## Background
Technical colleges teach robot programming on arms that students may touch, run into obstacles and take apart. A regional training authority is tendering for a bench-top six-axis training arm with a pen tool. It works from a separate control cabinet, which is bought on its own. We expect to build 100 arms a year in a small machine shop.

## Goals
- Carry 0.5 kg, centred on the tool flange.
- Reach at least 420 mm from the shoulder axis to the flange.
- Turn at least 300° about the base, and move every joint at 30°/s or more with the payload.
- Draw with the pen: no more than 1 mm of play at its tip.
- Hold the arm and its payload in any pose after a stop or a power cut.
- Keep all leads inside the arm, away from students' hands.
- Let a college technician change any motor with hand tools within two hours.

## Constraints
- The bench has T-slots 100 mm apart for M6 T-nuts. The base, without its cable plug, fits within 280 x 250 mm.
- One person carries the arm: 12 kg at most.
- Tools fit a flange to ISO 9409-1-31.5-4-M5.
- The supply is 24 V DC, 100 W.
- It runs six hours a day in a dry room at 15 to 30 °C. In a room at 25 °C, no surface within reach passes 60 °C.
- The selling price aim is €6,000 without the cabinet.
- Special tooling for the whole arm may cost €5,000 at most, and two fitters do all the assembly.

**Design reasoning**

## What each joint has to hold

The worst pose is the arm stretched level. I estimate 1.52 kg for the upper arm, 0.77 for the elbow, 0.64 for the forearm, 0.36 for the wrist and 0.18 for the tool, plus 0.5 kg of payload. Links of 208, 198 and 66 mm give 472 mm of reach.

- Shoulder: 9.81 x (1.52 x 0.10 + 0.77 x 0.21 + 0.64 x 0.34 + 0.36 x 0.42 + 0.68 x 0.48) = 9.9 Nm.
- Elbow: 9.81 x (0.64 x 0.13 + 0.36 x 0.21 + 0.68 x 0.27) = 3.4 Nm.
- Pitch, and roll with the wrist bent square: 9.81 x (0.36 x 0.02 + 0.68 x 0.07) = 0.54 Nm.
- Waist: no weight, but about 0.35 kg m² to bring to 60°/s in 0.25 s, which takes 1.5 Nm.

## Where six motors fit

| Choice | Alternative | Why it loses |
|---|---|---|
| Waist motor upright on the plinth, beside the drum | Inside the drum | Behind the shoulder motor 41 mm remain to the drum's wall; the waist motor is 42.3 mm square |
| Shoulder motor in the drum, with a belt up to the joint | On the shoulder axis | Motor and brake would stand 59 mm further out on one side |
| Strain wave reducer at the shoulder | Two belt stages of 7:1 | From 14 teeth at 5 mm pitch, the large pulley is 156 mm across, wider than the 135 mm drum |
| Elbow motor in the upper arm | On the elbow axis | The roll motor needs that space, and 0.59 kg moved out by 84 mm adds 0.5 Nm at the shoulder |
| Printed nylon shells | Moulded shells | Twenty-one different pieces would leave about €240 for each mould |

The price sets the gearing. Only the shoulder gets a strain wave unit; the other axes use stock stepper motors with planetary heads.

## Torque, axis by axis

| Axis | Reduction | Needs, Nm | Rated / peak, Nm | Holds without power |
|---|---|---|---|---|
| Waist | 5 x 4 | 1.5 | 6 / 9 | no weight to hold |
| Shoulder | 1.11 x 50 | 9.9, and 1.0 to accelerate | 15 / 30 | brake, 0.32 x 55.6 = 17.8 Nm |
| Elbow | 26.9 x 2 | 3.4 | 6 / 9.5 | brake, 0.14 x 53.8 = 7.5 Nm |
| Roll | 50 | 0.54 | 1.5 / 2.8 | detent, 0.012 x 50 = 0.6 Nm |
| Pitch | 26.9 x 2.5 | 0.54 | 1.2 / 2.2 | detent, 0.010 x 67 = 0.67 Nm |
| Flange | 25 | 0.3, for 2 N of drag at the pen | 0.7 / 0.9 | gearing only |

The shoulder motor stalls at 0.8 x 55.6 x 0.7 = 31 Nm, under the reducer's 34 Nm peak, so a stall against the bench should not overload the gear. The margin rests on an assumed efficiency of 70%; this and a hit at full speed are to be tested. At 40°/s that motor turns at 370 rpm.

The elbow belt runs on a 32-tooth pulley of 25.5 mm pitch radius. It pulls 9.5 / 0.0255 = 373 N at the peak, against 420 N allowed. The pitch belt pulls 2.2 / 0.0191 = 115 N against 120 N. In a full stall at 0.3 A, 0.93 Nm on the pinion's 7.6 mm radius pulls 122 N, which is 2 N over, so before release the driver's limit must come down to 0.29 A, for 118 N. The belt's life is to be tested.

Gravity does not close the play of waist, roll and flange, so their heads are bought with 6 arcmin at most.

## A waist with a hole through it

Leads must rise through the middle, so the spindle is hollow, with a 26 mm bore. It runs in two 50 x 65 x 7 bearings whose centres are 20 mm apart; 9.9 Nm puts about 500 N on each. The 14 to 56 tooth belt fixes the motor 107.3 mm behind the axis, and this sets the length of the plinth.

Four steel pillars join turntable and deck, and the drum stiffens them against twist. The nylon tower stands on the deck by four M5 screws, in rows 75 mm apart: 9.9 / 0.075 / 2 = 66 N each. Headed inserts bear on the deck, so no nylon is clamped and creeps. Steel pins stop the waist at 165° each way, at 9 / 0.048 = 188 N.

## Elbow, roll and wrist

The elbow motor's shaft would carry its belt pull on a cantilever, so a milled bridge with a small bearing holds the far end. The waist pinion gets the same bridge.

The roll motor lies across the elbow axis and drives a hollow shaft in two 20 x 32 x 7 bearings. The forearm bolts flat to the shaft's flange, and two 3 mm dowels at 20 mm radius carry the torque: 2.8 / 0.040 = 70 N each. The flange motor likewise lies across the pitch axis, which keeps the wrist short.

## What is made from what

| Pieces | Material | Process, and what it asks |
|---|---|---|
| Plinth | steel DC01, 2 mm | laser and bend; reliefs at the corners |
| Base plate, turntable, deck, motor wall, belt motors' plates | aluminium 5052-H32, 3 to 6 mm | laser; one bend at most |
| Housing, spindle, hub, trunnions, pivots, roll shaft, spacer, pointer, two pulleys, round motor plates, tool flange | aluminium 6061-T6 | turned, so that bearing seats come from the lathe |
| Drum | aluminium 6061-T6 tube | turned, then window and slots milled |
| Bridges, tool plate, pen holder | aluminium 6061-T6 | milled from bar |
| Tower, cheeks, arm shells, covers and caps, lead clamps, guide and duct, tool bracket | PA12 | powder printed; bearing seats bored or milled afterwards |
| Boards | FR4 | circuit boards, drilled and fitted with parts |

Printed halves meet on one 3 mm peg in a 3.3 mm hole and one in a slot 4.1 mm long, so a small error in spacing does not jam them. Screws go into brass inserts, which stand repeated opening. Hub and upper arm are reamed together and stay a pair, as are the elbow's pulley and trunnion; spares must come as pairs too.

Bought: motors, brakes, reducer, bearings, belts, small pulleys, plugs, inserts and screws.

## Leads that twist and do not pull

Fourteen leads start at a junction board in the plinth, and twelve rise through the waist. At waist, shoulder, elbow and pitch they lie in a slack loop between two grips. At the waist 165° is spread over 465 mm, or 355° a metre, and the leads are made for 360. Round the roll shaft four leads lie like a clock spring, good for 200° each way against stops at 155°.

Steppers without encoders lose their place at switch-off, so each axis has a Hall switch. A 32-pole socket takes 24 motor lines, switched 24 V, 0 V and six switch signals.

The waist motor stands outside the drum, and its lead would lie open for about 45 mm above the plinth. A printed duct covers the lead and its plug. Two screws hold it, in the free upper ends of the motor's standoffs, and beside it the motor can still slide 2 mm each way to tension its belt. To change that motor, the duct comes off first.

## Building it, and opening it again

The fitters work from the wrist inwards: wrist, forearm, roll shaft, elbow, then upper arm and shoulder on the open deck. Drum and turntable follow from below. The turret is then joined to the base, and the leads are plugged in through a hatch in the floor.

For repair, the arm is taken off the bench and its leads are unclamped and unplugged through the hatch. Arm and tower then lift off after four tie screws, reached one by one through a hole in the base, and the drum's two upper screws. The forearm's near half comes off alone and frees the wrist, once the pitch pulley's set screw is loosened. The roll motor is the price of a short elbow: upper arm and elbow must both be opened.

## Check against the brief

The model does not yet show the changes required before release: it still lacks the roll and pitch brakes, the longer upper arm and the forearm's cover, and its pitch driver is still set to 0.3 A.

| Target | Verdict |
|---|---|
| 0.5 kg payload | Met on drive torque; strength of the nylon shells to be tested |
| Reach 420 mm | Met: 472 mm |
| Base turn 300° | Met: 330° |
| 30°/s with payload | Set for 40 to 120°/s; to be tested under load |
| 1 mm play at the pen | To be tested: taken each at its longest lever, the heads of waist, roll and flange alone give at most (591/4 + 151 + 185) x 0.00175 = 0.85 mm; any play of elbow and pitch, and give in belts and shells, come on top |
| Holds after a power cut | Shoulder and elbow met by brakes. Roll and pitch rest on detent alone, with a tenth and a quarter in hand, and an off-centre load may turn the flange: to be tested. That is too little above students' hands, so before release the roll and pitch motors must each get a power-off brake, and the upper arm must grow by the length of the roll motor's, since that motor already fills the elbow to its back. The brakes' weight and leads, and room for the pitch motor's beside the forearm, are to be worked out |
| Leads inside | Missed: two 1.9 mm leads lie open beside the wrist, for up to about 110 mm. Before release the forearm's near side must get a printed cover; room for the wrist loop and air for the pitch motor are to be worked out |
| Any motor in two hours | To be tested; the roll motor is the doubtful one |
| T-slots, M6 | Met: holes 50 mm either side of the middle |
| 280 x 250 mm | Met: 238 x 200 mm with the socket |
| 12 kg | Met on estimates of 8.7 to 9.2 kg; to be weighed |
| Tool flange | Met: four M5 on 31.5 mm, a 20 mm recess and a 5 mm pin |
| 24 V, 100 W | 24 V met. All axes at rated torque and speed give 28 W of work, but the drivers' limits add up to 6 A, or 144 W, so the 100 W is to be tested. Those are winding currents; if the supply has to give more than 4.1 A, the limits must come down, and the torque this leaves each axis is to be worked out |
| 60 °C | Elbow motor estimated at 50 °C before its vents are counted; all motors to be tested |
| Six hours a day at 15 to 30 °C | To be tested, above all the wear of belts and leads |
| €6,000 | Not costed. Served by planetary heads on five axes and by printed shells |
| €5,000 tooling, two fitters | Tooling not costed; no piece needs a mould. Assembly time, and with it 100 arms a year, to be tested |

design.py (build123d, millimetres) builds the pieces and their assembly, and ends with product, the parts list, where each made piece names the folder of its shop programs. Its other words: bodies: what moves as one, the first standing still; joins: how the copies of a body hold; joints: a tree, each at 0 in the pose drawn; flexible: thin and springy; stops: copies that meet at the end of a range; couples: gears, screws, belts and cables; cables: drawn only; order: each copy with the way it comes from, and how far; show: about six seconds of the product at work; stands: false if it is held, hung or bolted down; mounted: what a wall, door or bench holds; yearly: how many are made in a year; spec: the ratings, loads, sizes and flows of such a product; drives: what moves each axis; tools: tool points with their payload; unit: two parts of one bought reducer or screw; tolerances: datums, sizes and fits that matter, by piece. Part 1 of 4:

FILE: design.py
"""Six-axis training arm: printed shells on an aluminium drum, stepper drives and a pen tool, for 0.5 kg."""
import math
from collections import namedtuple
from functools import cache
from itertools import groupby

from build123d import *


# ---------------------------------------------------------------- axes
# Each link has its own frame: X along the link, Y across the arm (-Y is the near side).
SHOULDER_Z, UPPER_ARM, FOREARM, HAND = 243, 208, 198, 66
WAIST, LEAN, BEND, PITCH = 6, 13.5, 125.5, 24
WAIST_STOP, ROLL_STOP, PITCH_STOP = 165, 155, 100  # each way
WAIST_HOME, SHOULDER_HOME, ELBOW_HOME, ROLL_HOME, PITCH_HOME = -162, -58, 130, -150, -98  # at the end of each range, so that an axis always seeks one way
TURRET = Rot(0, 0, WAIST)
SHOULDER = TURRET * Pos(0, 0, SHOULDER_Z)
ARM = SHOULDER * Rot(0, -90 - LEAN, 0)
ELBOW = ARM * Pos(UPPER_ARM, 0, 0) * Rot(0, BEND, 0)
WRIST = ELBOW * Pos(FOREARM, 0, 0) * Rot(0, -PITCH, 0)
FRAME = {"base": Location(), "turret": TURRET, "upper arm": ARM, "elbow": ELBOW, "forearm": ELBOW, "wrist": WRIST, "tool": WRIST}
NEAR, FAR = -1, 1
WALL, COVER_WALL, GAP, PRINT_PLAY, CUT_PLAY = 3, 2.5, 1, 0.3, 0.3
JOURNAL_PLAY, PILOT_PLAY, PRESS, LEAD_IN = 0.01, 0.06, 0.02, 0.5  # fits are on the diameter
SEAT_PLAY = 0.2  # a bearing's groove in two half shells is this much wider than the bearing
PEG_D, PEG_L = 3, 3  # the pegs between two half shells
SLOT_PLAY = 0.8  # a slot for a peg or dowel is this much longer than wide
PLUG_OVER, PLUG_LEAD_IN = 1.5, 1  # a rubber lead plug is larger than its hole, which squeezes it onto the leads

# ---------------------------------------------------------------- bought drive parts
Motor = namedtuple("Motor", "frame length head_d head_l pilot pcd screw shaft reach key brake_d", defaults=(0, 0))
WAIST_MOTOR = Motor(42.3, 48, 36, 27, 22, 28, 3, 8, 26, key=3)  # NEMA 17, low-backlash planetary head 5:1
SHOULDER_MOTOR = Motor(57, 45, 0, 0, 38.1, 47.14 * math.sqrt(2), 4, 6.35, 21, brake_d=39)  # NEMA 23
ELBOW_MOTOR = Motor(42.3, 38, 36, 35, 22, 28, 3, 8, 26, key=3, brake_d=32)  # NEMA 17, 26.9:1
ROLL_MOTOR = Motor(42.3, 33, 36, 35, 22, 28, 3, 8, 20, key=3)  # NEMA 17, low-backlash 50:1
PITCH_MOTOR = Motor(35.2, 35, 32, 35, 20, 26, 3, 6, 15)  # NEMA 14, 26.9:1
FLANGE_MOTOR = Motor(28.2, 28, 28, 31, 16, 22, 2.5, 6, 15, key=2)  # NEMA 11, low-backlash 25:1
FLAT, KEY_PLAY, BRAKE_L = 0.5, 0.2, 14  # a shaft without a DIN 6885 key has a flat of this depth
Bearing = namedtuple("Bearing", "bore outside width race")
B6810, B6805, B6804, B6802 = Bearing(50, 65, 7, 55.6), Bearing(25, 37, 7, 28.8), Bearing(20, 32, 7, 23.8), Bearing(15, 24, 5, 17.9)
B688 = Bearing(8, 16, 5, 10.6)
Belt = namedtuple("Belt", "pitch length width small large under back groove depth flank lip")  # under: pitch line to tooth tips; lip: their radius
WAIST_BELT = Belt(5, 400, 12, 14, 56, 0.57, 1.5, 3.2, 2.2, 6, 0.45)  # HTD 5M
SHOULDER_BELT = Belt(3, 345, 9, 18, 20, 0.38, 1.2, 1.8, 1.2, 7, 0.27)  # HTD 3M
ELBOW_BELT = Belt(5, 290, 15, 16, 32, 0.57, 1.8, 3.1, 2.05, 8, 0.5)  # 5GT
PITCH_BELT = Belt(3, 243, 6, 16, 40, 0.38, 1.2, 1.7, 1.15, 8, 0.25)  # 3GT
WAIST_FACE, ELBOW_FACE = WAIST_BELT.width + 1, ELBOW_BELT.width + 1
REDUCER_D, REDUCER_PCD, REDUCER_PILOT, REDUCER_L, OUTPUT_PCD, OUTPUT_PILOT = 79, 71, 48, 28, 27, 10  # strain wave unit, size 17


def centres(belt):
    """The distance between two pulleys at which the belt is taut."""
    spare = belt.length - belt.pitch * (belt.small + belt.large) / 2
    step = belt.pitch * (belt.large - belt.small) / math.pi
    return round((spare + math.sqrt(spare**2 - 2 * step**2)) / 4, 1)


def tip(belt, teeth):
    return round(belt.pitch * teeth / math.tau - belt.under, 2)


def land(shaft, key=0):
    """From a shaft's axis to its flat, or to the back of its key."""
    return shaft / 2 + 0.4 * key if key else shaft / 2 - FLAT


def ring(pcd, angles, x=0):
    return [(x + pcd / 2 * math.cos(math.radians(a)), pcd / 2 * math.sin(math.radians(a))) for a in angles]


def pair(x, z):
    return [(x, z), (x, -z)]


THREE, FOUR, SIX = range(0, 360, 120), range(45, 360, 90), range(30, 360, 60)

# ---------------------------------------------------------------- the bridge over the waist's and the elbow's pinion
BRIDGE_L, BRIDGE_W, BRIDGE_END_W, BRIDGE_H, BRIDGE_SPAN, BRIDGE_UNDER = 60, 24, 18, 24, 40, 18
BRIDGE_SCREWS, BRIDGE_GRIP, BRIDGE_WELL, PULL_HEIGHT = pair(-25, 4.5) + pair(25, 4.5), 17, 6, 6.5
BRIDGE_SEAT, BRIDGE_HOLE, BRIDGE_LIP, BRIDGE_RELIEF = B688.outside - PRESS / 2, 9, 13, 0.3  # the lip touches the bearing's outer ring only

# ---------------------------------------------------------------- base
PLINTH_REAR, PLINTH_FRONT, PLINTH_Y, PLINTH_H = -137, 88, 100, 46
SHEET, BEND_R, HEM_Z, RELIEF, CORNER_GAP = 2, 2, 0.5, 1, 0.5
BASE_T = 4
TABLE_HOLES, TABLE_HOLE_D, TABLE_ACCESS_D = pair(-118, 50) + pair(72, 50), 6.6, 12  # for M6 screws from above, into T-nuts in slots 100 apart
TABLE_PINS, TABLE_PIN_D = [(-60, -75), (60, -75)], 6  # reamed, to find the place again
SOCKET_NUT_D, MOTOR_STANDOFF_D, BOARD_STANDOFF_D = 4.2, 7.1, 4.2  # the shanks of the clinch parts
RING_D, RING_H, HOUSING_D = 150, 6, 76
PILLARS = ring(124, (40, 125, 235, 320))
WAIST_LOW, WAIST_HIGH, WAIST_BELT_Z = 27, 54, 19  # the bearings' outer faces
SPINDLE_BORE, SPINDLE_PILOT, SPINDLE_COLLAR, SPINDLE_PCD = 26, 30, 55, 40
SPINDLE_TAP, WAIST_WEB, WAIST_PULLEY_ANGLES = 10, 8, range(0, 360, 60)
SPACER_RIB_D, SPACER_END = 60.4, 3
WAIST_LAND = (WAIST_LOW + B6810.width, WAIST_HIGH - B6810.width)  # the housing's shoulders between the outer rings
SPACER_L = WAIST_LAND[1] - WAIST_LAND[0]
SEAT_BAND = 0.025  # plus or minus, on each shoulder and on the spacer's length, so that clamping the rings does not load the balls
CLAMP_GAP = 0.2  # the spindle is this much shorter than its bearings and spacer, so that the pulley clamps them
WAIST_MOTOR_X, WAIST_MOTOR_Z, PLATE_T = -centres(WAIST_BELT), 30, 3
TRAVEL, ARM_TRAVEL = 2, 1  # how far the motors in the base and in the arm slide each way to tension their belts
WAIST_POSTS = pair(WAIST_MOTOR_X - 16, 29) + pair(WAIST_MOTOR_X + 16, 29)
LEAD_HOLE, LEAD_HOLE_D = (WAIST_MOTOR_X, 28), 12  # passes a motor plug
DUCT_SIDE, DUCT_Y, DUCT_TOP, DUCT_WALL, DUCT_FOOT, DUCT_FOOT_T = 8.3, 36, 102, 2, 22, 3  # the room round the waist motor's lead and socket, and the foot's half length
SOCKET_Y, SOCKET_Z = 72, 22
SOCKET_D, SOCKET_SHELL, SOCKET_W, SOCKET_T, SOCKET_HOLES = 27.2, 28.6, 33.3, 1.6, ring(26.97 * math.sqrt(2), FOUR)  # MIL-DTL-26482, shell 18
SOCKET_CUTOUT = 28
LANE, LEAD_GRIP, THIN_LEAD_GRIP = 2.8, 4.6, 3.4  # the leads lie two high in six lanes, and their clamps squeeze them by a tenth
LEAD_CLAMP_Y, LEAD_CLAMP_W, LEAD_CLAMP_H, LEAD_CLAMP_SCREWS = 16, 8, 7, (-70, -21, 21)
LEAD_BAR_L, LEAD_BAR_W, LEAD_BAR_T, LEAD_BAR_SCREWS = 33, 9, 3.5, [(-12.5, 0), (12.5, 0)]
GUARD_REAR, GUARD_TOP, GUARD_WALL, GUARD_GAP = -80, 26, 1.6, 2  # between the leads and the waist belt
# Through this opening in the floor the leads are plugged in and clamped, last of all
HATCH = [(-17, -12), (17, -12), (17, 27), (34, 37), (38, 49), (54, 49), (54, 58), (-27, 58), (-27, 41), (-44, 41), (-44, 58), (-98, 58), (-98, 42), (-76, 42), (-60, 27), (-17, 27)]
WAIST_STOP_R, WAIST_PIN_D = 48, 6
WAIST_STOPS = ring(2 * WAIST_STOP_R, [s * (WAIST_STOP + 2 * math.degrees(math.asin(WAIST_PIN_D / 2 / WAIST_STOP_R))) for s in (1, -1)])
TIE_PCD, KEY_HOLE_D = 114, 10  # a key reaches the turret's tie screws through the base, one after the other
KEY_HOLE = ring(TIE_PCD, [0])
BOARD_X, BOARD_Y, BOARD_Z, BOARD_L, BOARD_W, BOARD_T = -100, 60, 8, 168, 36, 1.6
BOARD_HOLES = [(5, 31), (64, 6), (80, 31), (163, 31)]
HEADERS = dict(M1=8, M2=20, S2=31, M3=42, S3=53, M4=78, S4=89, M5=100, S5=111, M6=122, S6=132, B2=140.5, B3=148, S1=157)  # along the board
MOTOR_INLET, SIGNAL_INLET = (44.5, 26), (102, 29)
SENSOR_L, SENSOR_W, SENSOR_T, SENSOR_HOLE = 22, 10, 1, -7.5  # the Hall switch is at the middle
MAGNET_D, MAGNET_H, MAGNET_SUNK, WAIST_MAGNET_R = 5, 2, 0.5, 36
WAIST_MAGNET = ring(2 * WAIST_MAGNET_R, [-WAIST_HOME])

# ---------------------------------------------------------------- turret
DRUM_D, DRUM_WALL, DRUM_FOOT, DECK_Z, DECK_T = 135, 4, 54, 158, 6
TURNTABLE_Z, TURNTABLE_T, TURNTABLE_D = 56, 6, 130
FLOOR_Z, CEILING_Z = TURNTABLE_Z + TURNTABLE_T, DECK_Z - DECK_T
TIES, TIE_L, TIE_STUD = ring(TIE_PCD, FOUR), CEILING_Z - FLOOR_Z, 6
DRUM_SHORT, DRUM_SCREW_ANGLES, DRUM_SCREW_TAP = 0.2, (35, 145), 8  # the drum's ledge ends this far below the deck, so that the pillars seat
BELT_SLOT, LEAD_SLOT_Y, LEAD_SLOT_L, LEAD_SLOT_W = [(-17, -58.5), (17, -58.5), (17, -46.5), (-17, -46.5)], 51, 52, 10  # in the deck
TOWER_WALL, TOWER_SIDE, TOWER_FOOT_W, TOWER_FOOT_H = 4, 9, 12, 13
TOWER_SCREWS, TOWER_PEGS, TOWER_PEG_D = pair(-37.5, 22) + pair(37.5, 22), pair(0, 33.5), 6
CHEEK_BAR_Y, CHEEK_BAR_Z = 53.5, 168  # the leads' clamp on the far cheek
MOTOR_WALL_W, MOTOR_WALL_BEND, MOTOR_WALL_FOOT, MOTOR_WALL_END = 70, 5, 63, -8
MOTOR_WALL_SCREWS = [(x, y) for x in (-27, 27) for y in (-32, -14)]
CHEEK_R, CHEEK_IN, CHEEK_OUT, TOWER_Z = 43, 38, 45, 196
CHEEK_SCREWS, CHEEK_PEG = [(x * s, z) for x, z in ((27, 166), (19.5, 188)) for s in (1, -1)], (0, 176)
CHEEK_DOWELS, CHEEK_DOWEL_HOLE = [(35, 178), (-35, 178)], 9
COVER_R, BOSS_R, BOSS_Y, COVER_SCREWS = 64, 40, 66, [(29, 189), (-29, 189)]
VENT_D, VENT_RINGS = 2.5, ((24, 12), (38, 18), (52, 24))
SHOULDER_MOTOR_Z = SHOULDER_Z - centres(SHOULDER_BELT)
SHOULDER_MOTOR_Y, SHOULDER_PLATE_T, SHOULDER_PLATE_W, MOTOR_WALL, SHOULDER_BELT_Y = -36.5, 6, 68, 4, -53
MOTOR_WALL_Y = SHOULDER_MOTOR_Y - SHOULDER_PLATE_T
TENSION_SCREWS = [(x, z) for x in (-28.5, 28.5) for z in (-28.5, 28.5)]
SLOT_W, SLOT_H, WINDOW_W, WINDOW_H = 7.6, 17, 28, 37
SHOULDER_SENSOR = (-27, -15)  # from the shoulder axis

# ---------------------------------------------------------------- upper arm
ARM_Y, ARM_ROOT_R, ARM_TOP_R, ARM_EDGE, HUB_R, FORK_Y = 37, 28, 38, 8, 45, 27
CROTCH = [(151, 60), (151, -18), (124, -48)]
HUB_D, HUB_T, HUB_PILOT, HUB_PCD, WEB_Y = 70, 7, 40, 58, 4
ARM_SCREWS, ARM_PEGS = pair(62, 21) + pair(88, 23), pair(51, 25)
ARM_COVER_X, ARM_COVER_R, ARM_COVER_Y, CAP_R, CAP_T, CAP_HOLE = 100, 30, 64, 25, 3.5, 36
ARM_COVER_ROOT_R, ARM_COVER_STEP_Y, ARM_COVER_EDGE = 27, 58, 4.5
PANEL_ROOT_R, PANEL_R, PANEL_EDGE = 21, 24.5, 3  # the raised middle of the cover
ARM_COVER_SCREWS, ARM_COVER_LUGS, CAP_SCREWS = pair(96, 14), pair(135, 25.5), ring(43, (0, 120, 240))
ARM_VENT_X, ARM_VENT_L, ARM_VENT_W, ARM_VENT_RIM = 66, 26, 3.5, 3
# Air for the elbow motor: slots in the arm's back, in its crotch and in one edge of each cover
BACK_VENTS, CROTCH_VENTS, MOTOR_VENT_Y, MOTOR_VENT_L = range(72, 137, 8), range(-10, 23, 8), 14, 18
COVER_VENTS, COVER_VENT_Y, COVER_VENT_L, COVER_VENT_W = (108, 115, 122, 148, 155, 162), 46, 11, 3
CLIP_X, CLIP_Y, CLIP_BORE, CLIP_REACH, CLIP_W, CLIP_T = 152, 56.5, 6, 10, 9, 1  # the P-clip that holds the leads before their loop at the elbow
SHOULDER_PLUG_BORE, ELBOW_PLUG_BORE, TRUNNION_PLUG_L = 7.5, 6, 6  # rubber inserts that grip the leads in the trunnions
ELBOW_MOTOR_X, ELBOW_BELT_Y = UPPER_ARM - centres(ELBOW_BELT), -46
ELBOW_PLATE_SCREWS = pair(-16, 18) + pair(36, 8)  # from the motor's axis
PULL_LUG_X, PULL_LUG_T, PULL_LUG_W = ELBOW_MOTOR_X - 41, 9, 16  # for the screw that tensions the elbow belt
TRUNNION_D, TRUNNION_PCD, TRUNNION_ANGLES, TRUNNION_BORE = 44, 36, (57, 123, 237, 303), 20
FLANGE_T, COLLAR_H, ELBOW_SENSOR_R = 3, 1.5, 33
ELBOW_PULLEY_PCD, ELBOW_PULLEY_PILOT, ELBOW_PULLEY_RECESS, ELBOW_WEB = 17.5, 10, 25, 9
ELBOW_PULLEY_SCREWS, ELBOW_PULLEY_DOWELS = ring(ELBOW_PULLEY_PCD, range(0, 360, 90)), ring(ELBOW_PULLEY_PCD, (45, 225))

# ---------------------------------------------------------------- elbow and forearm
# Sections along the link: x, half width, half height, corner radius.
ELBOW_Y = FORK_Y - GAP
ELBOW_ROWS = [(-50, ELBOW_Y, 24, 7), (-25, ELBOW_Y, 32, 9), (0, ELBOW_Y, 35.5, 11), (25, ELBOW_Y, 34, 15), (50, ELBOW_Y, 29.5, 21), (77, ELBOW_Y, 26.5, 25.5)]
ELBOW_SCREWS, ELBOW_REAR_SCREWS, ELBOW_PEGS = [(35, 25), *pair(69, 21.5)], [*pair(-28, 26.3), (4, -31)], [(24, 26), (-10, -30.5)]
ROLL_MOTOR_X, ROLL_BEARINGS, ROLL_SET_X, ROLL_MAGNET_X = 21, (29, 64.5), 38.5, 43.3
MOUNT_D, ROLL_MOUNT_T, ROLL_MOUNT_GRIP, ROLL_MOUNT_ANGLES = 38, 6, 5, {FAR: (27, -27), NEAR: (153, 207)}  # angles run from +Y toward +Z
ROLL_MOUNT_SEAT = (ROLL_MOTOR_X - 0.5, ROLL_MOTOR_X + ROLL_MOUNT_T + 0.5)
ROLL_SEATS = [(x, x + B6804.width + SEAT_PLAY) for x in ROLL_BEARINGS]
ROLL_FLANGE_X, ROLL_FLANGE_D, ROLL_FLANGE_T = 78, 48, 8
ROLL_FLANGE_SCREWS, ROLL_FLANGE_GRIP, ROLL_FLANGE_WELL = ring(39, (50, 130, 230, 310)), 4, 6
ROLL_STOP_R, ROLL_PIN_D, ROLL_STOP_DEPTH = 20, 3, 3.5
ROLL_BORE, ROLL_BORE_END, ROLL_WINDOW, EDGING = 15, 48.5, (55, 12, 3.5), 0.8  # the window's place, side and corner radius
PARTITION, TUNNEL_Z, WRIST_LEAD = (48.6, 50.3), -26.5, 1.9  # the wall between the home switch and the coil of leads
CIRCLIP_GROOVE = (19, 1.3)  # DIN 471, for a shaft of 20
FOREARM_Y, FOREARM_R, FOREARM_EDGE, WRIST_FORK_Y, WRIST_CROTCH = 33, 26, 6, 23.5, 151
FOREARM_ROWS = [(78, 26, FOREARM_R, 25.5), (90, 27.6, FOREARM_R, 19), (102, 30.3, FOREARM_R, 12), (114, 32.2, FOREARM_R, 7.6), (126, FOREARM_Y, FOREARM_R, FOREARM_EDGE)]
FOREARM_SCREWS = pair(144.5, 19.5)
FOREARM_ROOT_SCREWS, FOREARM_PEGS, FOREARM_LEAD_HOLE = pair(90, 21.5), pair(147, 9), 16
BULKHEAD_X, BULKHEAD_T, BULKHEAD_H = ROLL_FLANGE_X + ROLL_FLANGE_T, 8, 34
PITCH_MOTOR_X, PITCH_BELT_Y = FOREARM - centres(PITCH_BELT), 39.5
PITCH_PLATE_SCREWS = pair(-16, 15) + pair(22, 15)  # from the motor's axis
BELT_COVER_X, BELT_COVER_R, BELT_COVER_Y, BELT_COVER_SCREWS = 93, 24, 48.5, pair(153, 19)
RECESS_Y, HUB_CAP_R, HUB_CAP_T, HUB_CAP_SCREWS, GROMMET_HOLE, GROMMET_WEB = 30, 20, 3.5, ring(32, FOUR), 12, 1.5
CAP_GRIP = 1.5  # under the heads of the caps' screws, which lie flush
GUIDE_X, GUIDE_D, GUIDE_H = 157, 14, 5
PITCH_SENSOR_R, SENSOR_FLOOR = 28, 26.5
PITCH_STOP_R, PITCH_PIN_D, PITCH_PIN_DEEP, PITCH_GROOVE_W, PITCH_GROOVE_DEPTH = 21, 4, 8, 4.8, 3.5

# ---------------------------------------------------------------- wrist and tool
WRIST_Y, WRIST_FRONT, WRIST_EDGE = WRIST_FORK_Y - GAP, 59, 4
WRIST_OUTLINE = [(-27, -25, 18), (WRIST_FRONT, -24.5, 5), (WRIST_FRONT, 31, 5), (10, 43, 25), (-27, 27, 16)]  # x, z, corner radius
WRIST_SCREW, WRIST_FAR_SCREWS, WRIST_PEGS = [(26, 32)], [(-9, -19.5), (47, -19), (54, 23)], [(-15, 22), (20, -19.5)]
PIVOT_D, PIVOT_PCD, PIVOT_ANGLES, PIVOT_BORE, PIVOT_FLAT = 34, 26, (30, 150, 270), 10, 10.5
CABLE_PIVOT_BORE = 11.5  # passes a motor plug
WRIST_SENSOR_Y = 16  # the floor under the flange's home switch
WRIST_GRIP_X, WRIST_GRIP_W, WRIST_GRIP_Z = (20, 26), 1.7, 25  # where the wrist's halves squeeze its two leads
WRIST_VENTS, WRIST_VENT_Y, WRIST_VENT_L, WRIST_VENT_W = (-1.5, 3, 7.5, 12), 8, 10, 2.2  # underneath and in the back
FLANGE_MOTOR_X, FLANGE_SET_X, FLANGE_BEARING_X, FLANGE_SKIRT, FLANGE_MOUNT_GRIP, FLANGE_MOUNT_ANGLES = 37, 45.5, 52, 7, 4, (45, -45)
FLANGE_MOUNT_SEAT = (FLANGE_MOTOR_X - FLANGE_SKIRT - 0.5, FLANGE_MOTOR_X + PLATE_T + 0.5)
FLANGE_SEAT = (FLANGE_BEARING_X, FLANGE_BEARING_X + B6802.width + SEAT_PLAY)
FLANGE_GROOVE = (14.3, 1.1)  # DIN 471, for a shaft of 15
TOOL_FLANGE_D, TOOL_FLANGE_T, TOOL_PCD, TOOL_RECESS, TOOL_PIN = 40, 6, 31.5, 20, 5  # ISO 9409-1-31.5-4-M5
TOOL_RECESS_DEPTH, TOOL_SPIGOT, HOLDER_TAP = 3, 2.5, 5
TOOL_PLATE_T, TOOL_PLATE_W, TOOL_PLATE_UP, TOOL_PLATE_DOWN = 8, 40, 48, 52
BRACKET_T, BRACKET_W, BRACKET_TOP, BRACKET_FOOT, BRACKET_SCREWS = 8, 30, -30, -75, pair(-41, 8)
SPARE_HOLES = pair(41, 8)
HOLDER_X, HOLDER_L, HOLDER_W, HOLDER_H, HOLDER_Z, HOLDER_SCREWS = HAND + TOOL_PLATE_T + BRACKET_T, 36, 20, 12, -67.5, 6
POINTER_AT, POINTER_D, POINTER_TOP, POINTER_L = 10, 6, -4, 84
PEN_AT, PEN_D, PEN_TOP, PEN_L = 25, 9, -31, 120

CUT, KEEP = Mode.SUBTRACT, Mode.INTERSECT


# ================================================================ places
def along_y(x, y, z, way):
    """A place whose z points along +Y or -Y, and whose x along the link."""
    return Plane((x, y, z), x_dir=(1, 0, 0), z_dir=(0, way, 0)).location


def along_x(x, y=0, z=0, way=1):
    """A place whose z points along the link, and whose x up."""
    return Plane((x, y, z), x_dir=(0, 0, 1), z_dir=(way, 0, 0)).location


def on_side(points, y, way):
    return [along_y(x, y, z, way) for x, z in points]


def on_face(place, points, z, way=1):
    return [place * Pos(x, y, z) * Rot(90 - 90 * way, 0, 0) for x, y in points]


def shifted(points, dx=0, dy=0):
    return [(x + dx, y + dy) for x, y in points]


def radial(place, r, z=0):
    return place * Pos(r, 0, z) * Rot(0, 90, 0)


def round_link(x, r, angles):
    """Places round a link's axis that face outward."""
    return [Rot(angle, 0, 0) * along_y(x, r, 0, FAR) for angle in angles]


def facing(sensor, angle):
    """The point (x, z) of a link that meets a sensor when the link has turned so far about Y."""
    x, _, z = (Rot(0, -angle, 0) * Pos(sensor[0], 0, sensor[1])).position
    return x, z


ORIGIN = Location()
WAIST_MOTOR_AT = Plane((WAIST_MOTOR_X, 0, WAIST_MOTOR_Z), x_dir=(0, 1, 0), z_dir=(0, 0, -1)).location
WAIST_PINION_AT = WAIST_MOTOR_AT * Pos(0, 0, WAIST_MOTOR_Z - WAIST_BELT_Z)
WAIST_PULLEY_AT = Pos(0, 0, WAIST_BELT_Z - WAIST_FACE / 2)
SHOULDER_MOTOR_AT = along_y(0, SHOULDER_MOTOR_Y, SHOULDER_MOTOR_Z, NEAR)
SHOULDER_PINION_AT = along_y(0, SHOULDER_BELT_Y, SHOULDER_MOTOR_Z, NEAR)
SHOULDER_PULLEY_AT = along_y(0, SHOULDER_BELT_Y, SHOULDER_Z, NEAR)
REDUCER_AT, OUTPUT_AT = along_y(0, -CHEEK_IN, SHOULDER_Z, NEAR), along_y(0, -CHEEK_IN, 0, NEAR)
HUB_Y = REDUCER_L - CHEEK_IN
HUB_AT = along_y(0, HUB_Y, 0, FAR)
SHOULDER_TRUNNION_AT = along_y(0, ARM_Y - FLANGE_T, 0, FAR)
ELBOW_MOTOR_AT = along_y(ELBOW_MOTOR_X, PLATE_T - ARM_Y, 0, NEAR)
ELBOW_PINION_AT = along_y(ELBOW_MOTOR_X, ELBOW_BELT_Y, 0, NEAR)
WAIST_BRIDGE_AT, ELBOW_BRIDGE_AT = WAIST_MOTOR_AT * Pos(0, 0, PLATE_T), ELBOW_MOTOR_AT * Pos(0, 0, PLATE_T)
TRUNNION_AT = {s: along_y(0, s * (ELBOW_Y - FLANGE_T), 0, s) for s in (NEAR, FAR)}
TRUNNION_L = FLANGE_T + COLLAR_H + B6805.width
ELBOW_PULLEY_AT = TRUNNION_AT[NEAR] * Pos(0, 0, TRUNNION_L)
ELBOW_PULLEY_HUB = -ELBOW_BELT_Y - ELBOW_FACE / 2 - (ELBOW_Y - FLANGE_T + TRUNNION_L)
ROLL_MOTOR_AT, FLANGE_MOTOR_AT, AXIAL = along_x(ROLL_MOTOR_X), along_x(FLANGE_MOTOR_X), along_x(0)
ROLL_CLOCK = Rot(0, 0, -ROLL_HOME - 180)  # the roll shaft's keyway and window lie a quarter turn from its magnet
ROLL_SHAFT_AT = AXIAL * ROLL_CLOCK
PITCH_MOTOR_AT = along_y(PITCH_MOTOR_X, FOREARM_Y - PLATE_T, 0, FAR)
PITCH_PINION_AT, PITCH_PULLEY_AT = along_y(PITCH_MOTOR_X, PITCH_BELT_Y, 0, FAR), along_y(0, PITCH_BELT_Y, 0, FAR)
PIVOT_AT = {s: along_y(0, s * (WRIST_Y - FLANGE_T), 0, s) for s in (NEAR, FAR)}
PIVOT_HOLES = {s: ring(PIVOT_PCD, [-s * a for a in PIVOT_ANGLES]) for s in (NEAR, FAR)}
HUB_CAP_AT, GUIDE_AT = along_y(FOREARM, -RECESS_Y, 0, NEAR), along_y(GUIDE_X, -RECESS_Y, 0, NEAR)
CAP_AT = {s: along_y(UPPER_ARM, s * ARM_COVER_Y, 0, s) for s in (NEAR, FAR)}
SOCKET_AT, BOARD_AT = along_x(PLINTH_REAR, SOCKET_Y, SOCKET_Z, -1), Pos(BOARD_X, BOARD_Y, BOARD_Z)
LEAD_BAR_AT = {"base": Pos(0, LEAD_CLAMP_Y, BASE_T) * Rot(180, 0, 0), "turret": along_y(0, CHEEK_BAR_Y, CHEEK_BAR_Z, FAR)}
DECK_AT, CLIP_AT = Pos(0, 0, CEILING_Z), along_y(CLIP_X, CLIP_Y - CLIP_BORE / 2 - CLIP_T, -CLIP_REACH, FAR)
TOOL_PLATE_AT, HOLDER_AT = along_x(HAND), Pos(HOLDER_X, 0, HOLDER_Z)


def socket_place(motor, side, facing, z):
    """The mouth of a motor's JST PH socket, on its +x or -x flat. facing: 0 outward, 1 to the shaft, -1 to the rear."""
    if facing:
        return Plane((side * (motor.frame / 2 + 3), 0, z), x_dir=(0, 1, 0), z_dir=(0, 0, facing)).location
    return Plane((side * (motor.frame / 2 + 6), 0, z), x_dir=(0, 1, 0), z_dir=(side, 0, 0)).location


# For each axis: the body that carries the motor, its place, its kind, its socket.
MOTORS = {
    "Waist": ("base", WAIST_MOTOR_AT, WAIST_MOTOR, socket_place(WAIST_MOTOR, 1, 1, -64)),
    "Shoulder": ("turret", SHOULDER_MOTOR_AT, SHOULDER_MOTOR, socket_place(SHOULDER_MOTOR, -1, -1, -41)),
    "Elbow": ("upper arm", ELBOW_MOTOR_AT, ELBOW_MOTOR, socket_place(ELBOW_MOTOR, -1, 0, -46)),
    "Roll": ("elbow", ROLL_MOTOR_AT, ROLL_MOTOR, socket_place(ROLL_MOTOR, -1, 1, -37)),
    "Pitch": ("forearm", PITCH_MOTOR_AT, PITCH_MOTOR, socket_place(PITCH_MOTOR, -1, 1, -63)),
    "Flange": ("wrist", FLANGE_MOTOR_AT, FLANGE_MOTOR, socket_place(FLANGE_MOTOR, 1, 0, -37)),
}
# Home switches: the board's x points to its plug. The magnets ride on the next link.
SENSORS = [
    ("base", Pos(WAIST_MAGNET_R, 0, BASE_T) * Rot(0, 0, 90)),
    ("turret", along_y(SHOULDER_SENSOR[0], CHEEK_OUT - 3, SHOULDER_Z + SHOULDER_SENSOR[1], FAR) * Rot(0, 0, 90)),
    ("upper arm", along_y(UPPER_ARM - ELBOW_SENSOR_R, FORK_Y + 4, 0, FAR) * Rot(0, 0, 180)),
    ("elbow", along_y(ROLL_MAGNET_X, 17, 0, NEAR) * Rot(0, 0, -90)),
    ("forearm", along_y(FOREARM - PITCH_SENSOR_R, SENSOR_FLOOR, 0, FAR) * Rot(0, 0, 180)),
    ("wrist", along_y(FLANGE_SET_X, WRIST_SENSOR_Y, 0, NEAR) * Rot(0, 0, 90)),
]
MAGNETS = [
    ("turret", *on_face(WAIST_PULLEY_AT, WAIST_MAGNET, 0)),
    ("upper arm", *on_side([facing(SHOULDER_SENSOR, SHOULDER_HOME - 90)], ARM_Y, NEAR)),
    ("elbow", *on_side([facing((-ELBOW_SENSOR_R, 0), ELBOW_HOME)], ELBOW_Y - MAGNET_SUNK, NEAR)),
    ("forearm", Rot(-ROLL_HOME, 0, 0) * along_y(ROLL_MAGNET_X, B6804.bore / 2 - MAGNET_SUNK, 0, NEAR)),
    ("wrist", *on_side([facing((-PITCH_SENSOR_R, 0), PITCH_HOME)], WRIST_Y, NEAR)),
    ("tool", along_y(FLANGE_SET_X, B6802.bore / 2 - MAGNET_SUNK, 0, NEAR)),
]

# ================================================================ screws and dowels
# Screws that go into metal are set with medium threadlocker, which is left out
HEADS = {  # across, high, key
    "ISO4762": {2: (3.8, 2, 1.5), 2.5: (4.5, 2.5, 2), 3: (5.5, 3, 2.5), 4: (7, 4, 3), 5: (8.5, 5, 4)},
    "ISO7380": {3: (5.7, 1.65, 2)},
    "ISO7380-2": {4: (9.4, 2.2, 2.5)},
    "ISO10642": {3: (6.72, 1.86, 2), 4: (8.96, 2.48, 2.5), 5: (11.2, 3.1, 3)},
    "ISO4026": {3: (3, 0, 1.5)},
}
CAP, BUTTON, FLANGED, SUNK, GRUB = HEADS
KIND = {CAP: "Cap screw", BUTTON: "Button screw", FLANGED: "Flange screw", SUNK: "Countersunk screw", GRUB: "Set screw"}
CLEAR = {2: 2.4, 2.5: 2.9, 3: 3.4, 4: 4.5, 5: 5.5}
COARSE = {3: 3.6}  # ISO 273 coarse, for the screws that join two half shells
WELL_PLAY, WELL_WALL = 0.7, 1.5  # round a head in a printed counterbore
THREAD_PITCH = {2: 0.4, 2.5: 0.45, 3: 0.5, 4: 0.7, 5: 0.8}
TAP_DRILL = {2: 1.6, 3: 2.5, 4: 3.3, 5: 4.2}
INSERT_L = {2: 3, 3: 4, 4: 6}
# A headed insert's flange lies flush and bears on the metal piece, so that its screw clamps metal only.
HEADED = {3: (4, 5.7, 5.5, 0.8), 5: (6.4, 9.5, 8, 1)}  # hole, length, flange across and high
FASTENERS = {}  # piece: its standard, its sizes, and the body and place of each copy


def listed(piece, sizes, body, places):
    """Adds copies of a fastener to the list, and gives their names."""
    copies = FASTENERS.setdefault(piece, (sizes, []))[1]
    first = len(copies) + 1
    copies += [(body, place) for place in places]
    return [f"{piece}-{k}" for k in range(first, len(copies) + 1)]


class Screws:
    """Like screws on one body. seats: under the heads, z outward. grip: down to a heat-set insert. well: depth of the counterbore."""

    def __init__(self, body, standard, d, length, seats, grip=None, well=0, link=None, headed=False, holes=CLEAR):
        self.standard, self.d, self.length, self.seats, self.grip, self.well, self.headed = standard, d, length, seats, grip, well, headed
        self.hole_d, self.well_d = holes[d], HEADS[standard][d][0] + WELL_PLAY
        places = [FRAME[link or body] * seat for seat in seats]
        self.ways = [Plane(place).z_dir for place in places]
        self.names = listed(f"{KIND[standard]} M{d:g}x{length}", (standard, d, length), body, places)
        self.inserts = []
        if grip is not None:
            insert = (f"Headed insert M{d}", ("HEADED", d, HEADED[d][1])) if headed else (f"Insert M{d}", ("INSERT", d, INSERT_L[d]))
            self.inserts = listed(*insert, body, [p * Pos(0, 0, -grip) for p in places])


class Dowels:
    """Like pins, pressed so deep into their host. mouths: on the host's face, z outward."""

    def __init__(self, body, host, d, length, mouths, deep):
        self.host, self.d, self.length, self.mouths = host, d, length, mouths
        places = [FRAME[body] * mouth * Pos(0, 0, -deep) for mouth in mouths]
        self.ways, self.well = [Plane(place).z_dir for place in places], 0
        self.names = listed(f"Dowel {d}x{length}", ("ISO2338", d, length), body, places)


def motor_screws(axis, standard, length, plate=PLATE_T):
    body, place, motor, _ = MOTORS[axis]
    return Screws(body, standard, motor.screw, length, on_face(place, ring(motor.pcd, FOUR), plate))


def set_screw(body, link, place, tip_at, length, z=0):
    return Screws(body, GRUB, 3, length, [radial(place, tip_at + length, z)], link=link)


base_screws = Screws("base", SUNK, 4, 10, on_face(ORIGIN, PILLARS, 0, -1))
board_screws = Screws("base", CAP, 3, 8, on_face(BOARD_AT, BOARD_HOLES, BOARD_T))
socket_screws = Screws("base", BUTTON, 3, 8, on_face(SOCKET_AT, SOCKET_HOLES, SOCKET_T))
lead_clamp_screws = Screws("base", BUTTON, 3, 10, on_face(ORIGIN, [(x, LEAD_CLAMP_Y) for x in LEAD_CLAMP_SCREWS], BASE_T + LEAD_CLAMP_H))
lead_bar_screws = {body: Screws(body, SUNK, 3, 8, on_face(place, LEAD_BAR_SCREWS, LEAD_BAR_T), LEAD_BAR_T) for body, place in LEAD_BAR_AT.items()}
waist_plate_screws = Screws("base", CAP, 4, 10, on_face(ORIGIN, WAIST_POSTS, WAIST_MOTOR_Z - PLATE_T, -1))
waist_motor_screws = motor_screws("Waist", SUNK, 8)
duct_screws = Screws("base", FLANGED, 4, 10, on_face(ORIGIN, WAIST_POSTS[::2], PLINTH_H + DUCT_FOOT_T))  # into the motor's standoffs, which are threaded right through
waist_bridge_screws = Screws("base", CAP, 3, 20, on_face(WAIST_BRIDGE_AT, BRIDGE_SCREWS, BRIDGE_GRIP), well=BRIDGE_H - BRIDGE_GRIP)
waist_pulley_screws = Screws("turret", CAP, 4, 16, on_face(ORIGIN, ring(SPINDLE_PCD, WAIST_PULLEY_ANGLES), WAIST_LOW - WAIST_WEB, -1))
turntable_screws = Screws("turret", SUNK, 4, 14, on_face(ORIGIN, ring(SPINDLE_PCD, SIX), TURNTABLE_Z + TURNTABLE_T))
tie_screws = Screws("turret", SUNK, 4, 14, on_face(ORIGIN, TIES, TURNTABLE_Z, -1))  # these and the pillars are tightened to 2 Nm
drum_screws = Screws("turret", BUTTON, 3, 8, [radial(Rot(0, 0, angle), DRUM_D / 2, z) for z in (TURNTABLE_Z + TURNTABLE_T / 2, CEILING_Z + DECK_T / 2) for angle in DRUM_SCREW_ANGLES])
tower_screws = Screws("turret", SUNK, 5, 14, on_face(DECK_AT, TOWER_SCREWS, 0, -1), DECK_T, headed=True)  # 2.5 Nm
motor_wall_screws = Screws("turret", CAP, 4, 10, on_face(DECK_AT, MOTOR_WALL_SCREWS, -MOTOR_WALL, -1))
shoulder_motor_screws = Screws("turret", CAP, 4, 10, on_face(SHOULDER_MOTOR_AT, ring(SHOULDER_MOTOR.pcd, FOUR), -5, -1))
tension_screws = Screws("turret", CAP, 4, 10, on_face(SHOULDER_MOTOR_AT, TENSION_SCREWS, SHOULDER_PLATE_T + MOTOR_WALL))
cheek_screws = {s: Screws("turret", CAP, 4, 12, on_side(CHEEK_SCREWS, s * (CHEEK_OUT - 1), s), CHEEK_OUT - 1 - CHEEK_IN, 2) for s in (NEAR, FAR)}
cheek_sets = Screws("turret", GRUB, 3, 5, [along_x(math.copysign(CHEEK_R, x), -(CHEEK_IN + CHEEK_OUT) / 2, z, math.copysign(1, x)) for x, z in CHEEK_DOWELS], 0)  # only snug: they keep the dowels in
cover_screws = {s: Screws("turret", CAP, 3, 12, on_side(COVER_SCREWS, s * (CHEEK_OUT + 8), s), 8, 10) for s in (NEAR, FAR)}
reducer_screws = Screws("turret", FLANGED, 4, 12, on_face(REDUCER_AT, ring(REDUCER_PCD, SIX), CHEEK_OUT - CHEEK_IN))
output_screws = Screws("upper arm", CAP, 5, 16, on_face(HUB_AT, ring(OUTPUT_PCD, SIX), -HUB_Y))
hub_screws = Screws("upper arm", FLANGED, 4, 12, on_face(HUB_AT, ring(HUB_PCD, SIX), WEB_Y - HUB_Y))
arm_screws = Screws("upper arm", CAP, 3, 12, on_side(ARM_SCREWS, 8, FAR), 8, 32, holes=COARSE)
shoulder_trunnion_screws = Screws("upper arm", SUNK, 3, 8, on_face(SHOULDER_TRUNNION_AT, ring(TRUNNION_PCD, TRUNNION_ANGLES), FLANGE_T), FLANGE_T)
elbow_plate_screws = Screws("upper arm", FLANGED, 4, 10, on_face(ELBOW_MOTOR_AT, ELBOW_PLATE_SCREWS, PLATE_T), PLATE_T)
elbow_motor_screws = motor_screws("Elbow", SUNK, 8)
elbow_bridge_screws = Screws("upper arm", CAP, 3, 20, on_face(ELBOW_BRIDGE_AT, BRIDGE_SCREWS, BRIDGE_GRIP), well=BRIDGE_H - BRIDGE_GRIP)
pull_screw = Screws("upper arm", FLANGED, 4, 16, [along_x(PULL_LUG_X, -ARM_Y - PULL_HEIGHT, 0, -1)])
arm_cover_screws = {s: Screws("upper arm", CAP, 3, 20, on_side(ARM_COVER_SCREWS, s * (ARM_Y + 16), s), 16, 12) for s in (NEAR, FAR)}
arm_lug_screws = {s: Screws("upper arm", CAP, 3, 8, on_side(ARM_COVER_LUGS, s * (ARM_Y + 4), s), 4, 24) for s in (NEAR, FAR)}
clip_screw = Screws("upper arm", BUTTON, 3, 8, on_face(CLIP_AT, [(0, 0)], 2 * CLIP_T), 2 * CLIP_T)
cap_screws = {s: Screws("upper arm", CAP, 2, 5, on_face(CAP_AT[s], CAP_SCREWS, CAP_GRIP), CAP_GRIP, 2) for s in (NEAR, FAR)}
trunnion_screws = {s: Screws("elbow", SUNK, 3, 8, on_face(TRUNNION_AT[s], ring(TRUNNION_PCD, TRUNNION_ANGLES), FLANGE_T), FLANGE_T) for s in (NEAR, FAR)}
elbow_pulley_screws = Screws("elbow", CAP, 3, 16, on_face(ELBOW_PULLEY_AT, ELBOW_PULLEY_SCREWS, ELBOW_WEB))
elbow_screws = Screws("elbow", CAP, 3, 12, on_side(ELBOW_SCREWS, -8, NEAR), 8, 22, holes=COARSE)
elbow_rear_screws = Screws("elbow", CAP, 3, 12, on_side(ELBOW_REAR_SCREWS, 8, FAR), 8, 22, holes=COARSE)
roll_motor_screws = motor_screws("Roll", SUNK, 10, ROLL_MOUNT_T)
roll_mount_screws = {s: Screws("elbow", SUNK, 3, 10, round_link(ROLL_MOTOR_X + ROLL_MOUNT_T / 2, MOUNT_D / 2 + ROLL_MOUNT_GRIP, ROLL_MOUNT_ANGLES[s]), well=8) for s in (NEAR, FAR)}
roll_flange_screws = Screws("forearm", CAP, 3, 10, on_face(AXIAL, ROLL_FLANGE_SCREWS, BULKHEAD_X - ROLL_FLANGE_GRIP, -1), ROLL_FLANGE_GRIP, headed=True)  # 0.8 Nm
forearm_root_screws = Screws("forearm", CAP, 3, 12, on_side(FOREARM_ROOT_SCREWS, 8, FAR), 8, 26, holes=COARSE)
forearm_screws = Screws("forearm", CAP, 3, 30, on_side(FOREARM_SCREWS, -26, NEAR), 26, 10, holes=COARSE)
pitch_plate_screws = Screws("forearm", BUTTON, 3, 8, on_side(shifted(PITCH_PLATE_SCREWS, PITCH_MOTOR_X), FOREARM_Y, FAR), PLATE_T)
pitch_motor_screws = motor_screws("Pitch", BUTTON, 8)
belt_cover_screws = Screws("forearm", CAP, 3, 16, on_side(BELT_COVER_SCREWS, FOREARM_Y + 12, FAR), 12, 6)
hub_cap_screws = Screws("forearm", CAP, 2, 5, on_face(HUB_CAP_AT, HUB_CAP_SCREWS, CAP_GRIP), CAP_GRIP, 3)
guide_screw = Screws("forearm", BUTTON, 3, 8, on_face(GUIDE_AT, [(0, 0)], GUIDE_H - 1), GUIDE_H - 1)
pivot_screws = {s: Screws("wrist", SUNK, 3, 6, on_face(PIVOT_AT[s], PIVOT_HOLES[s], FLANGE_T), FLANGE_T) for s in (NEAR, FAR)}
wrist_screw = Screws("wrist", CAP, 3, 12, on_side(WRIST_SCREW, -8, NEAR), 8, 18, holes=COARSE)
wrist_far_screws = Screws("wrist", CAP, 3, 12, on_side(WRIST_FAR_SCREWS, 8, FAR), 8, 18, holes=COARSE)
flange_motor_screws = motor_screws("Flange", CAP, 6)
flange_mount_screws = Screws("wrist", SUNK, 3, 8, round_link(FLANGE_MOTOR_X - FLANGE_SKIRT / 2, MOUNT_D / 2 + FLANGE_MOUNT_GRIP, FLANGE_MOUNT_ANGLES), well=14)
tool_screws = Screws("tool", SUNK, 5, 14, on_face(TOOL_PLATE_AT, ring(TOOL_PCD, FOUR), TOOL_PLATE_T))
bracket_screws = Screws("tool", CAP, 4, 10, on_face(TOOL_PLATE_AT, BRACKET_SCREWS, TOOL_PLATE_T + 4), well=5)
holder_screws = Screws("tool", CAP, 3, 8, on_face(TOOL_PLATE_AT, pair(HOLDER_Z, HOLDER_SCREWS), TOOL_PLATE_T + 4, -1), well=5)
pointer_screw = Screws("tool", GRUB, 3, 6, [HOLDER_AT * along_y(POINTER_AT, POINTER_D / 2 + 6, 0, FAR)])
sensor_screws = [Screws(body, CAP, 2, 4, on_face(place, [(SENSOR_HOLE, 0)], SENSOR_T), None if body == "base" else SENSOR_T) for body, place in SENSORS]
waist_set = set_screw("waist motor", "base", WAIST_PINION_AT, land(WAIST_MOTOR.shaft, WAIST_MOTOR.key), 3)
shoulder_set = set_screw("shoulder motor", "turret", SHOULDER_PINION_AT, land(SHOULDER_MOTOR.shaft), 4)
input_set = set_screw("shoulder input", "turret", SHOULDER_PULLEY_AT, land(8), 4)
elbow_set = set_screw("elbow motor", "upper arm", ELBOW_PINION_AT, land(ELBOW_MOTOR.shaft, ELBOW_MOTOR.key), 4)
roll_set = set_screw("forearm", "forearm", ROLL_SHAFT_AT, land(ROLL_MOTOR.shaft, ROLL_MOTOR.key), 4, ROLL_SET_X)
pitch_set = set_screw("pitch motor", "forearm", PITCH_PINION_AT, land(PITCH_MOTOR.shaft), 3)
pivot_set = set_screw("wrist", "wrist", PITCH_PULLEY_AT, land(B6802.bore), 6)
flange_set = set_screw("tool", "tool", AXIAL, land(FLANGE_MOTOR.shaft, FLANGE_MOTOR.key), 3, FLANGE_SET_X)

# Stop pins, and the dowels that carry the torque of shoulder, elbow and roll
waist_stops = Dowels("base", "Waist housing-1", WAIST_PIN_D, 10, on_face(ORIGIN, WAIST_STOPS, PLINTH_H + RING_H), 6.5)
waist_pin = Dowels("turret", "Turntable-1", WAIST_PIN_D, 10, on_face(ORIGIN, [(WAIST_STOP_R, 0)], TURNTABLE_Z, -1), 6.5)
roll_pin = Dowels("forearm", "Roll shaft-1", ROLL_PIN_D, 16, [along_x(ROLL_FLANGE_X, -ROLL_STOP_R, 0, -1)], 12)  # its front end is the forearm's second dowel
roll_dowel = Dowels("forearm", "Roll shaft-1", ROLL_PIN_D, 10, [along_x(BULKHEAD_X, ROLL_STOP_R)], 6)
pitch_pin = Dowels("wrist", "Wrist far-1", PITCH_PIN_D, 12, on_side([(PITCH_STOP_R, 0)], WRIST_Y, FAR), PITCH_PIN_DEEP)
cheek_dowels = Dowels("turret", "Tower-1", 6, 12, on_side(CHEEK_DOWELS, -CHEEK_IN, NEAR), 6)
reducer_dowels = Dowels("turret", "Reducer case-1", 4, 12, on_face(REDUCER_AT, ring(REDUCER_PCD, THREE), 0), 6)
hub_dowels = Dowels("upper arm", "Shoulder hub-1", 6, 12, on_face(HUB_AT, ring(HUB_PCD, THREE), HUB_T), 6)
pulley_dowels = Dowels("elbow", "Drive trunnion-1", 3, 10, on_face(ELBOW_PULLEY_AT, ELBOW_PULLEY_DOWELS, 0), 5)

DOWELS = [waist_stops, waist_pin, roll_pin, roll_dowel, pitch_pin, cheek_dowels, reducer_dowels, hub_dowels, pulley_dowels]


# ================================================================ sketches and features
def outline(corners):
    """A polygon of (x, y) or (x, y, corner radius)."""
    with BuildSketch() as sketch:
        points = [c[:2] for c in corners]
        turn = sum(a[0] * b[1] - a[1] * b[0] for a, b in zip(points, points[1:] + points[:1]))
        Polygon(*(points if turn > 0 else points[::-1]), align=None)
        for corner in corners:
            if len(corner) > 2:
                fillet(sketch.vertices().sort_by_distance((*corner[:2], 0))[0], corner[2])
    return sketch.sketch


def hull(x0, r0, x1, r1):
    """Two circles on the x axis and the tangents between them."""
    slope = math.asin((r1 - r0) / (x1 - x0))
    (ax, ay), (bx, by) = [(x - r * math.sin(slope), r * math.cos(slope)) for x, r in ((x0, r0), (x1, r1))]
    with BuildSketch() as sketch:
        with BuildLine():
            Line((ax, -ay), (bx, -by))
            ThreePointArc((bx, -by), (x1 + r1, 0), (bx, by))
            Line((bx, by), (ax, ay))
            ThreePointArc((ax, ay), (x0 - r0, 0), (ax, -ay))
        make_face()
    return sketch.sketch


def discs(points, d):
    with BuildSketch() as sketch:
        with Locations(*points):
            Circle(d / 2)
    return sketch.sketch


def slots(points, length, width, angle=0):
    with BuildSketch() as sketch:
        with Locations(*points):
            SlotOverall(length, width, rotation=angle)
    return sketch.sketch


def tongue(x0, x1, r, corner=0):
    """A strip from x0 that ends in a half circle about x1."""
    with BuildSketch() as sketch:
        with BuildLine():
            Polyline((x1, r), (x0, r), (x0, -r), (x1, -r))
            ThreePointArc((x1, -r), (x1 + r, 0), (x1, r))
        make_face()
        if corner:
            fillet(sketch.vertices().group_by(Axis.X)[0], corner)
    return sketch.sketch


def octagon(across, corner, x=0):
    a, b = across / 2, across / 2 - corner
    return outline([(x + a, -b), (x + a, b), (x + b, a), (x - b, a), (x - a, b), (x - a, -b), (x - b, -a), (x + b, -a)])


def broken(profile):
    """The corners of a turned profile (r, z), with those given as (r, z, chamfer) broken."""
    points = []
    for before, corner, after in zip(profile[-1:] + profile, profile, profile[1:] + profile[:1]):
        for other in (before, after) if len(corner) > 2 else (None,):
            share = corner[2] / math.dist(corner[:2], other[:2]) if other else 0
            points.append(tuple(c + (o - c) * share for c, o in zip(corner[:2], other or corner)))
    return points


def spin(profile, place=ORIGIN, mode=Mode.ADD):
    revolve(place * (Plane.XZ * outline(broken(profile))), Axis(place), mode=mode)


def layer(sketch, z0, z1, mode=Mode.ADD):
    extrude(Plane.XY.offset(z0) * sketch, z1 - z0, dir=(0, 0, 1), mode=mode)


def slab(sketch, y0, y1, mode=Mode.ADD):
    """A sketch in the link's (x, z), from y0 to y1."""
    extrude(Plane.XZ.offset(-y0) * sketch, y1 - y0, dir=(0, 1, 0), mode=mode)


def pillow(sketch, y0, y1, r0, r1):
    """The same as a body of its own, with the edges of either face rounded."""
    with BuildPart() as part:
        slab(sketch, y0, y1)
        for end, radius in ((0, r0), (-1, r1)):
            if radius:
                fillet(part.faces().sort_by(Axis.Y)[end].edges(), radius)
    return part.part


def lofted(rows, wall=0):
    with BuildPart() as part:
        for x, half_width, half_height, corner in rows:
            with BuildSketch(Plane.YZ.offset(x)):
                RectangleRounded(2 * (half_width - wall), 2 * (half_height - wall), corner - wall)
        loft()
    return part.part


def block(x, y, z, mode=Mode.ADD):
    with Locations((min(x), min(y), min(z))):
        Box(*(abs(b - a) for a, b in (x, y, z)), align=Align.MIN, mode=mode)


def rod(places, d, z0, z1, mode=Mode.ADD):
    with Locations(*[place * Pos(0, 0, (z0 + z1) / 2) for place in places]):
        Cylinder(d / 2, abs(z1 - z0), mode=mode)


def seat(place, d, depth, above=1):
    """A round seat below a place, with a lead-in."""
    r = d / 2
    spin([(0, -depth), (r, -depth), (r, -LEAD_IN), (r + LEAD_IN, 0), (r + LEAD_IN, above), (0, above)], place, CUT)


def countersinks(places, d, depth):
    with Locations(*places):
        CounterSinkHole(CLEAR[d] / 2, HEADS[SUNK][d][0] / 2, depth, 90)


def tapped(places, d, depth):
    """Blind tapped holes below the places: the drill goes three pitches further."""
    r, floor = TAP_DRILL[d] / 2, depth + 3 * THREAD_PITCH[d]
    for place in places:
        spin([(0, 0), (d / 2, 0), (d / 2, -depth), (r, -depth), (r, -floor), (0, -floor - 0.6 * r)], place, CUT)


def screw_holes(*sets):
    """In a printed piece: the counterbore, the clearance hole and the insert's hole of each screw."""
    for s in sets:
        if s.well:
            rod(s.seats, s.well_d, 0, s.well, CUT)
        rod(s.seats, s.hole_d, -(s.grip or s.length), 0, CUT)
        if s.headed:
            hole, length, across, high = HEADED[s.d]
            rod(s.seats, hole, -s.grip - length - 1, -s.grip, CUT)
            rod(s.seats, across, -s.grip - high, -s.grip, CUT)
        elif s.inserts:
            rod(s.seats, s.d + 1, -max(s.grip + INSERT_L[s.d], s.length) - 1, -s.grip, CUT)


def open_wells(screws, seats):
    """Opens the counterbores in a round flank outward, where they would leave a feather edge."""
    for x, y, z in (seat.position for seat in seats):
        block((x - screws.well_d / 2, x + screws.well_d / 2), (y, y + math.copysign(screws.well, y)), (z, z + math.copysign(screws.well_d, z)), CUT)


def sunk_holes(*sets):
    """In a printed piece: the well and the countersink of each screw."""
    for s in sets:
        rod(s.seats, HEADS[SUNK][s.d][0], 0, s.well, CUT)
        countersinks(s.seats, s.d, s.length)


def keyway(shaft, key, z0, z1):
    block((0, land(shaft, key) + KEY_PLAY), (-key / 2, key / 2), (z0, z1), CUT)


def slit():
    """Opens a bush, so that it goes round leads that have their plugs on."""
    block((0, 20), (-0.15, 0.15), (-20, 20), CUT)


def half(whole, side, pegs):
    """One half of a shell. The near half's pegs locate the far one: the first in a hole, the second in a slot that points at it."""
    add(whole)
    split(bisect_by=Plane.XZ, keep=Keep.TOP if side == NEAR else Keep.BOTTOM)
    if side == NEAR:
        for place in on_side(pegs, 0, FAR):
            spin([(0, 0), (PEG_D / 2, 0), (PEG_D / 2, PEG_L, LEAD_IN), (0, PEG_L)], place)
    else:
        (x0, z0), (x1, z1) = pegs
        angle, across = math.degrees(math.atan2(z1 - z0, x1 - x0)), PEG_D + PRINT_PLAY
        slab(discs([(x0, z0)], across) + slots([(x1, z1)], across + SLOT_PLAY, across, angle), 0, PEG_L + LEAD_IN, CUT)


def magnet_pocket(axis):
    rod([MAGNETS[axis][1]], MAGNET_D + PRINT_PLAY, -1, MAGNET_H, CUT)


def sensor_pocket(axis, height, lead=0):
    """Room above a sensor board, and for its plug."""
    with Locations(SENSORS[axis][1] * Pos(lead / 2, 0, height / 2)):
        Box(SENSOR_L + 2 * PRINT_PLAY + lead, SENSOR_W + 2 * PRINT_PLAY, height, mode=CUT)


def tooth_gap(belt, teeth):
    """One gap of a timing pulley, on +x: a round bottom, flanks that open, and rounded tips."""
    r, rim = belt.groove / 2, tip(belt, teeth) + 0.02
    flank, centre = Vector(1, 0).rotate(Axis.Z, belt.flank), Vector(tip(belt, teeth) - belt.depth + r, 0)
    aside = flank.rotate(Axis.Z, 90)
    foot = centre + aside * (r + belt.lip)
    lip = foot + flank * (math.sqrt(foot.dot(flank) ** 2 - foot.length**2 + (rim - belt.lip) ** 2) - foot.dot(flank))
    low, high, crest = centre + aside * r, lip - aside * belt.lip, lip.normalized() * rim
    with BuildLine() as gap:
        RadiusArc(centre - Vector(r, 0), low, r)
        Line(low, high)
        RadiusArc(high, crest, -belt.lip)
        mirror(about=Plane.XZ)
    return Wire(gap.edges())


def grooves(belt, teeth, z0, z1):
    """The tooth gaps of a timing pulley."""
    gap = tooth_gap(belt, teeth)
    with BuildSketch() as one:
        with BuildLine():
            add(gap)
            Polyline(gap @ 0, gap @ 0 + Vector(1, 0), gap @ 1 + Vector(1, 0), gap @ 1)
        make_face()
    with BuildSketch() as gaps:
        with PolarLocations(0, teeth):
            add(one.sketch)
    layer(gaps.sketch, z0, z1, CUT)


# ================================================================ base
def make_plinth():
    """A steel tray, upside down. Its long flanges cover the ends of the short ones."""
    outer = BEND_R + SHEET
    x0, x1, y, z = PLINTH_REAR + outer, PLINTH_FRONT - outer, PLINTH_Y - outer, PLINTH_H - outer
    with BuildPart() as part:
        with BuildSketch(Plane.YZ.offset(x0 + RELIEF)):
            add(outline([(-PLINTH_Y, HEM_Z), (PLINTH_Y, HEM_Z), (PLINTH_Y, PLINTH_H, outer), (-PLINTH_Y, PLINTH_H, outer)]))
            add(outline([(-y - BEND_R, 0), (y + BEND_R, 0), (y + BEND_R, z + BEND_R, BEND_R), (-y - BEND_R, z + BEND_R, BEND_R)]), mode=CUT)
        extrude(amount=x1 - x0 - 2 * RELIEF)
        with BuildSketch(Plane.XZ):
            add(outline([(PLINTH_REAR, HEM_Z), (PLINTH_FRONT, HEM_Z), (PLINTH_FRONT, PLINTH_H, outer), (PLINTH_REAR, PLINTH_H, outer)]))
            add(outline([(x0 - BEND_R, 0), (x1 + BEND_R, 0), (x1 + BEND_R, z + BEND_R, BEND_R), (x0 - BEND_R, z + BEND_R, BEND_R)]), mode=CUT)
        extrude(amount=y - RELIEF, both=True)
        ear = PLINTH_Y - SHEET - CORNER_GAP
        for s, end in ((-1, PLINTH_REAR), (1, PLINTH_FRONT)):
            block((PLINTH_REAR, PLINTH_FRONT), (s * PLINTH_Y, s * (PLINTH_Y - SHEET)), (HEM_Z, z - RELIEF))
            block((end, end - s * SHEET), (-ear, ear), (HEM_Z, z - RELIEF))
        for holes in plinth_holes():
            layer(holes, z, PLINTH_H, CUT)
        rod([SOCKET_AT], SOCKET_CUTOUT, -SHEET, 0, CUT)
        rod(on_face(SOCKET_AT, SOCKET_HOLES, 0), SOCKET_NUT_D, -SHEET, 0, CUT)
    return part.part
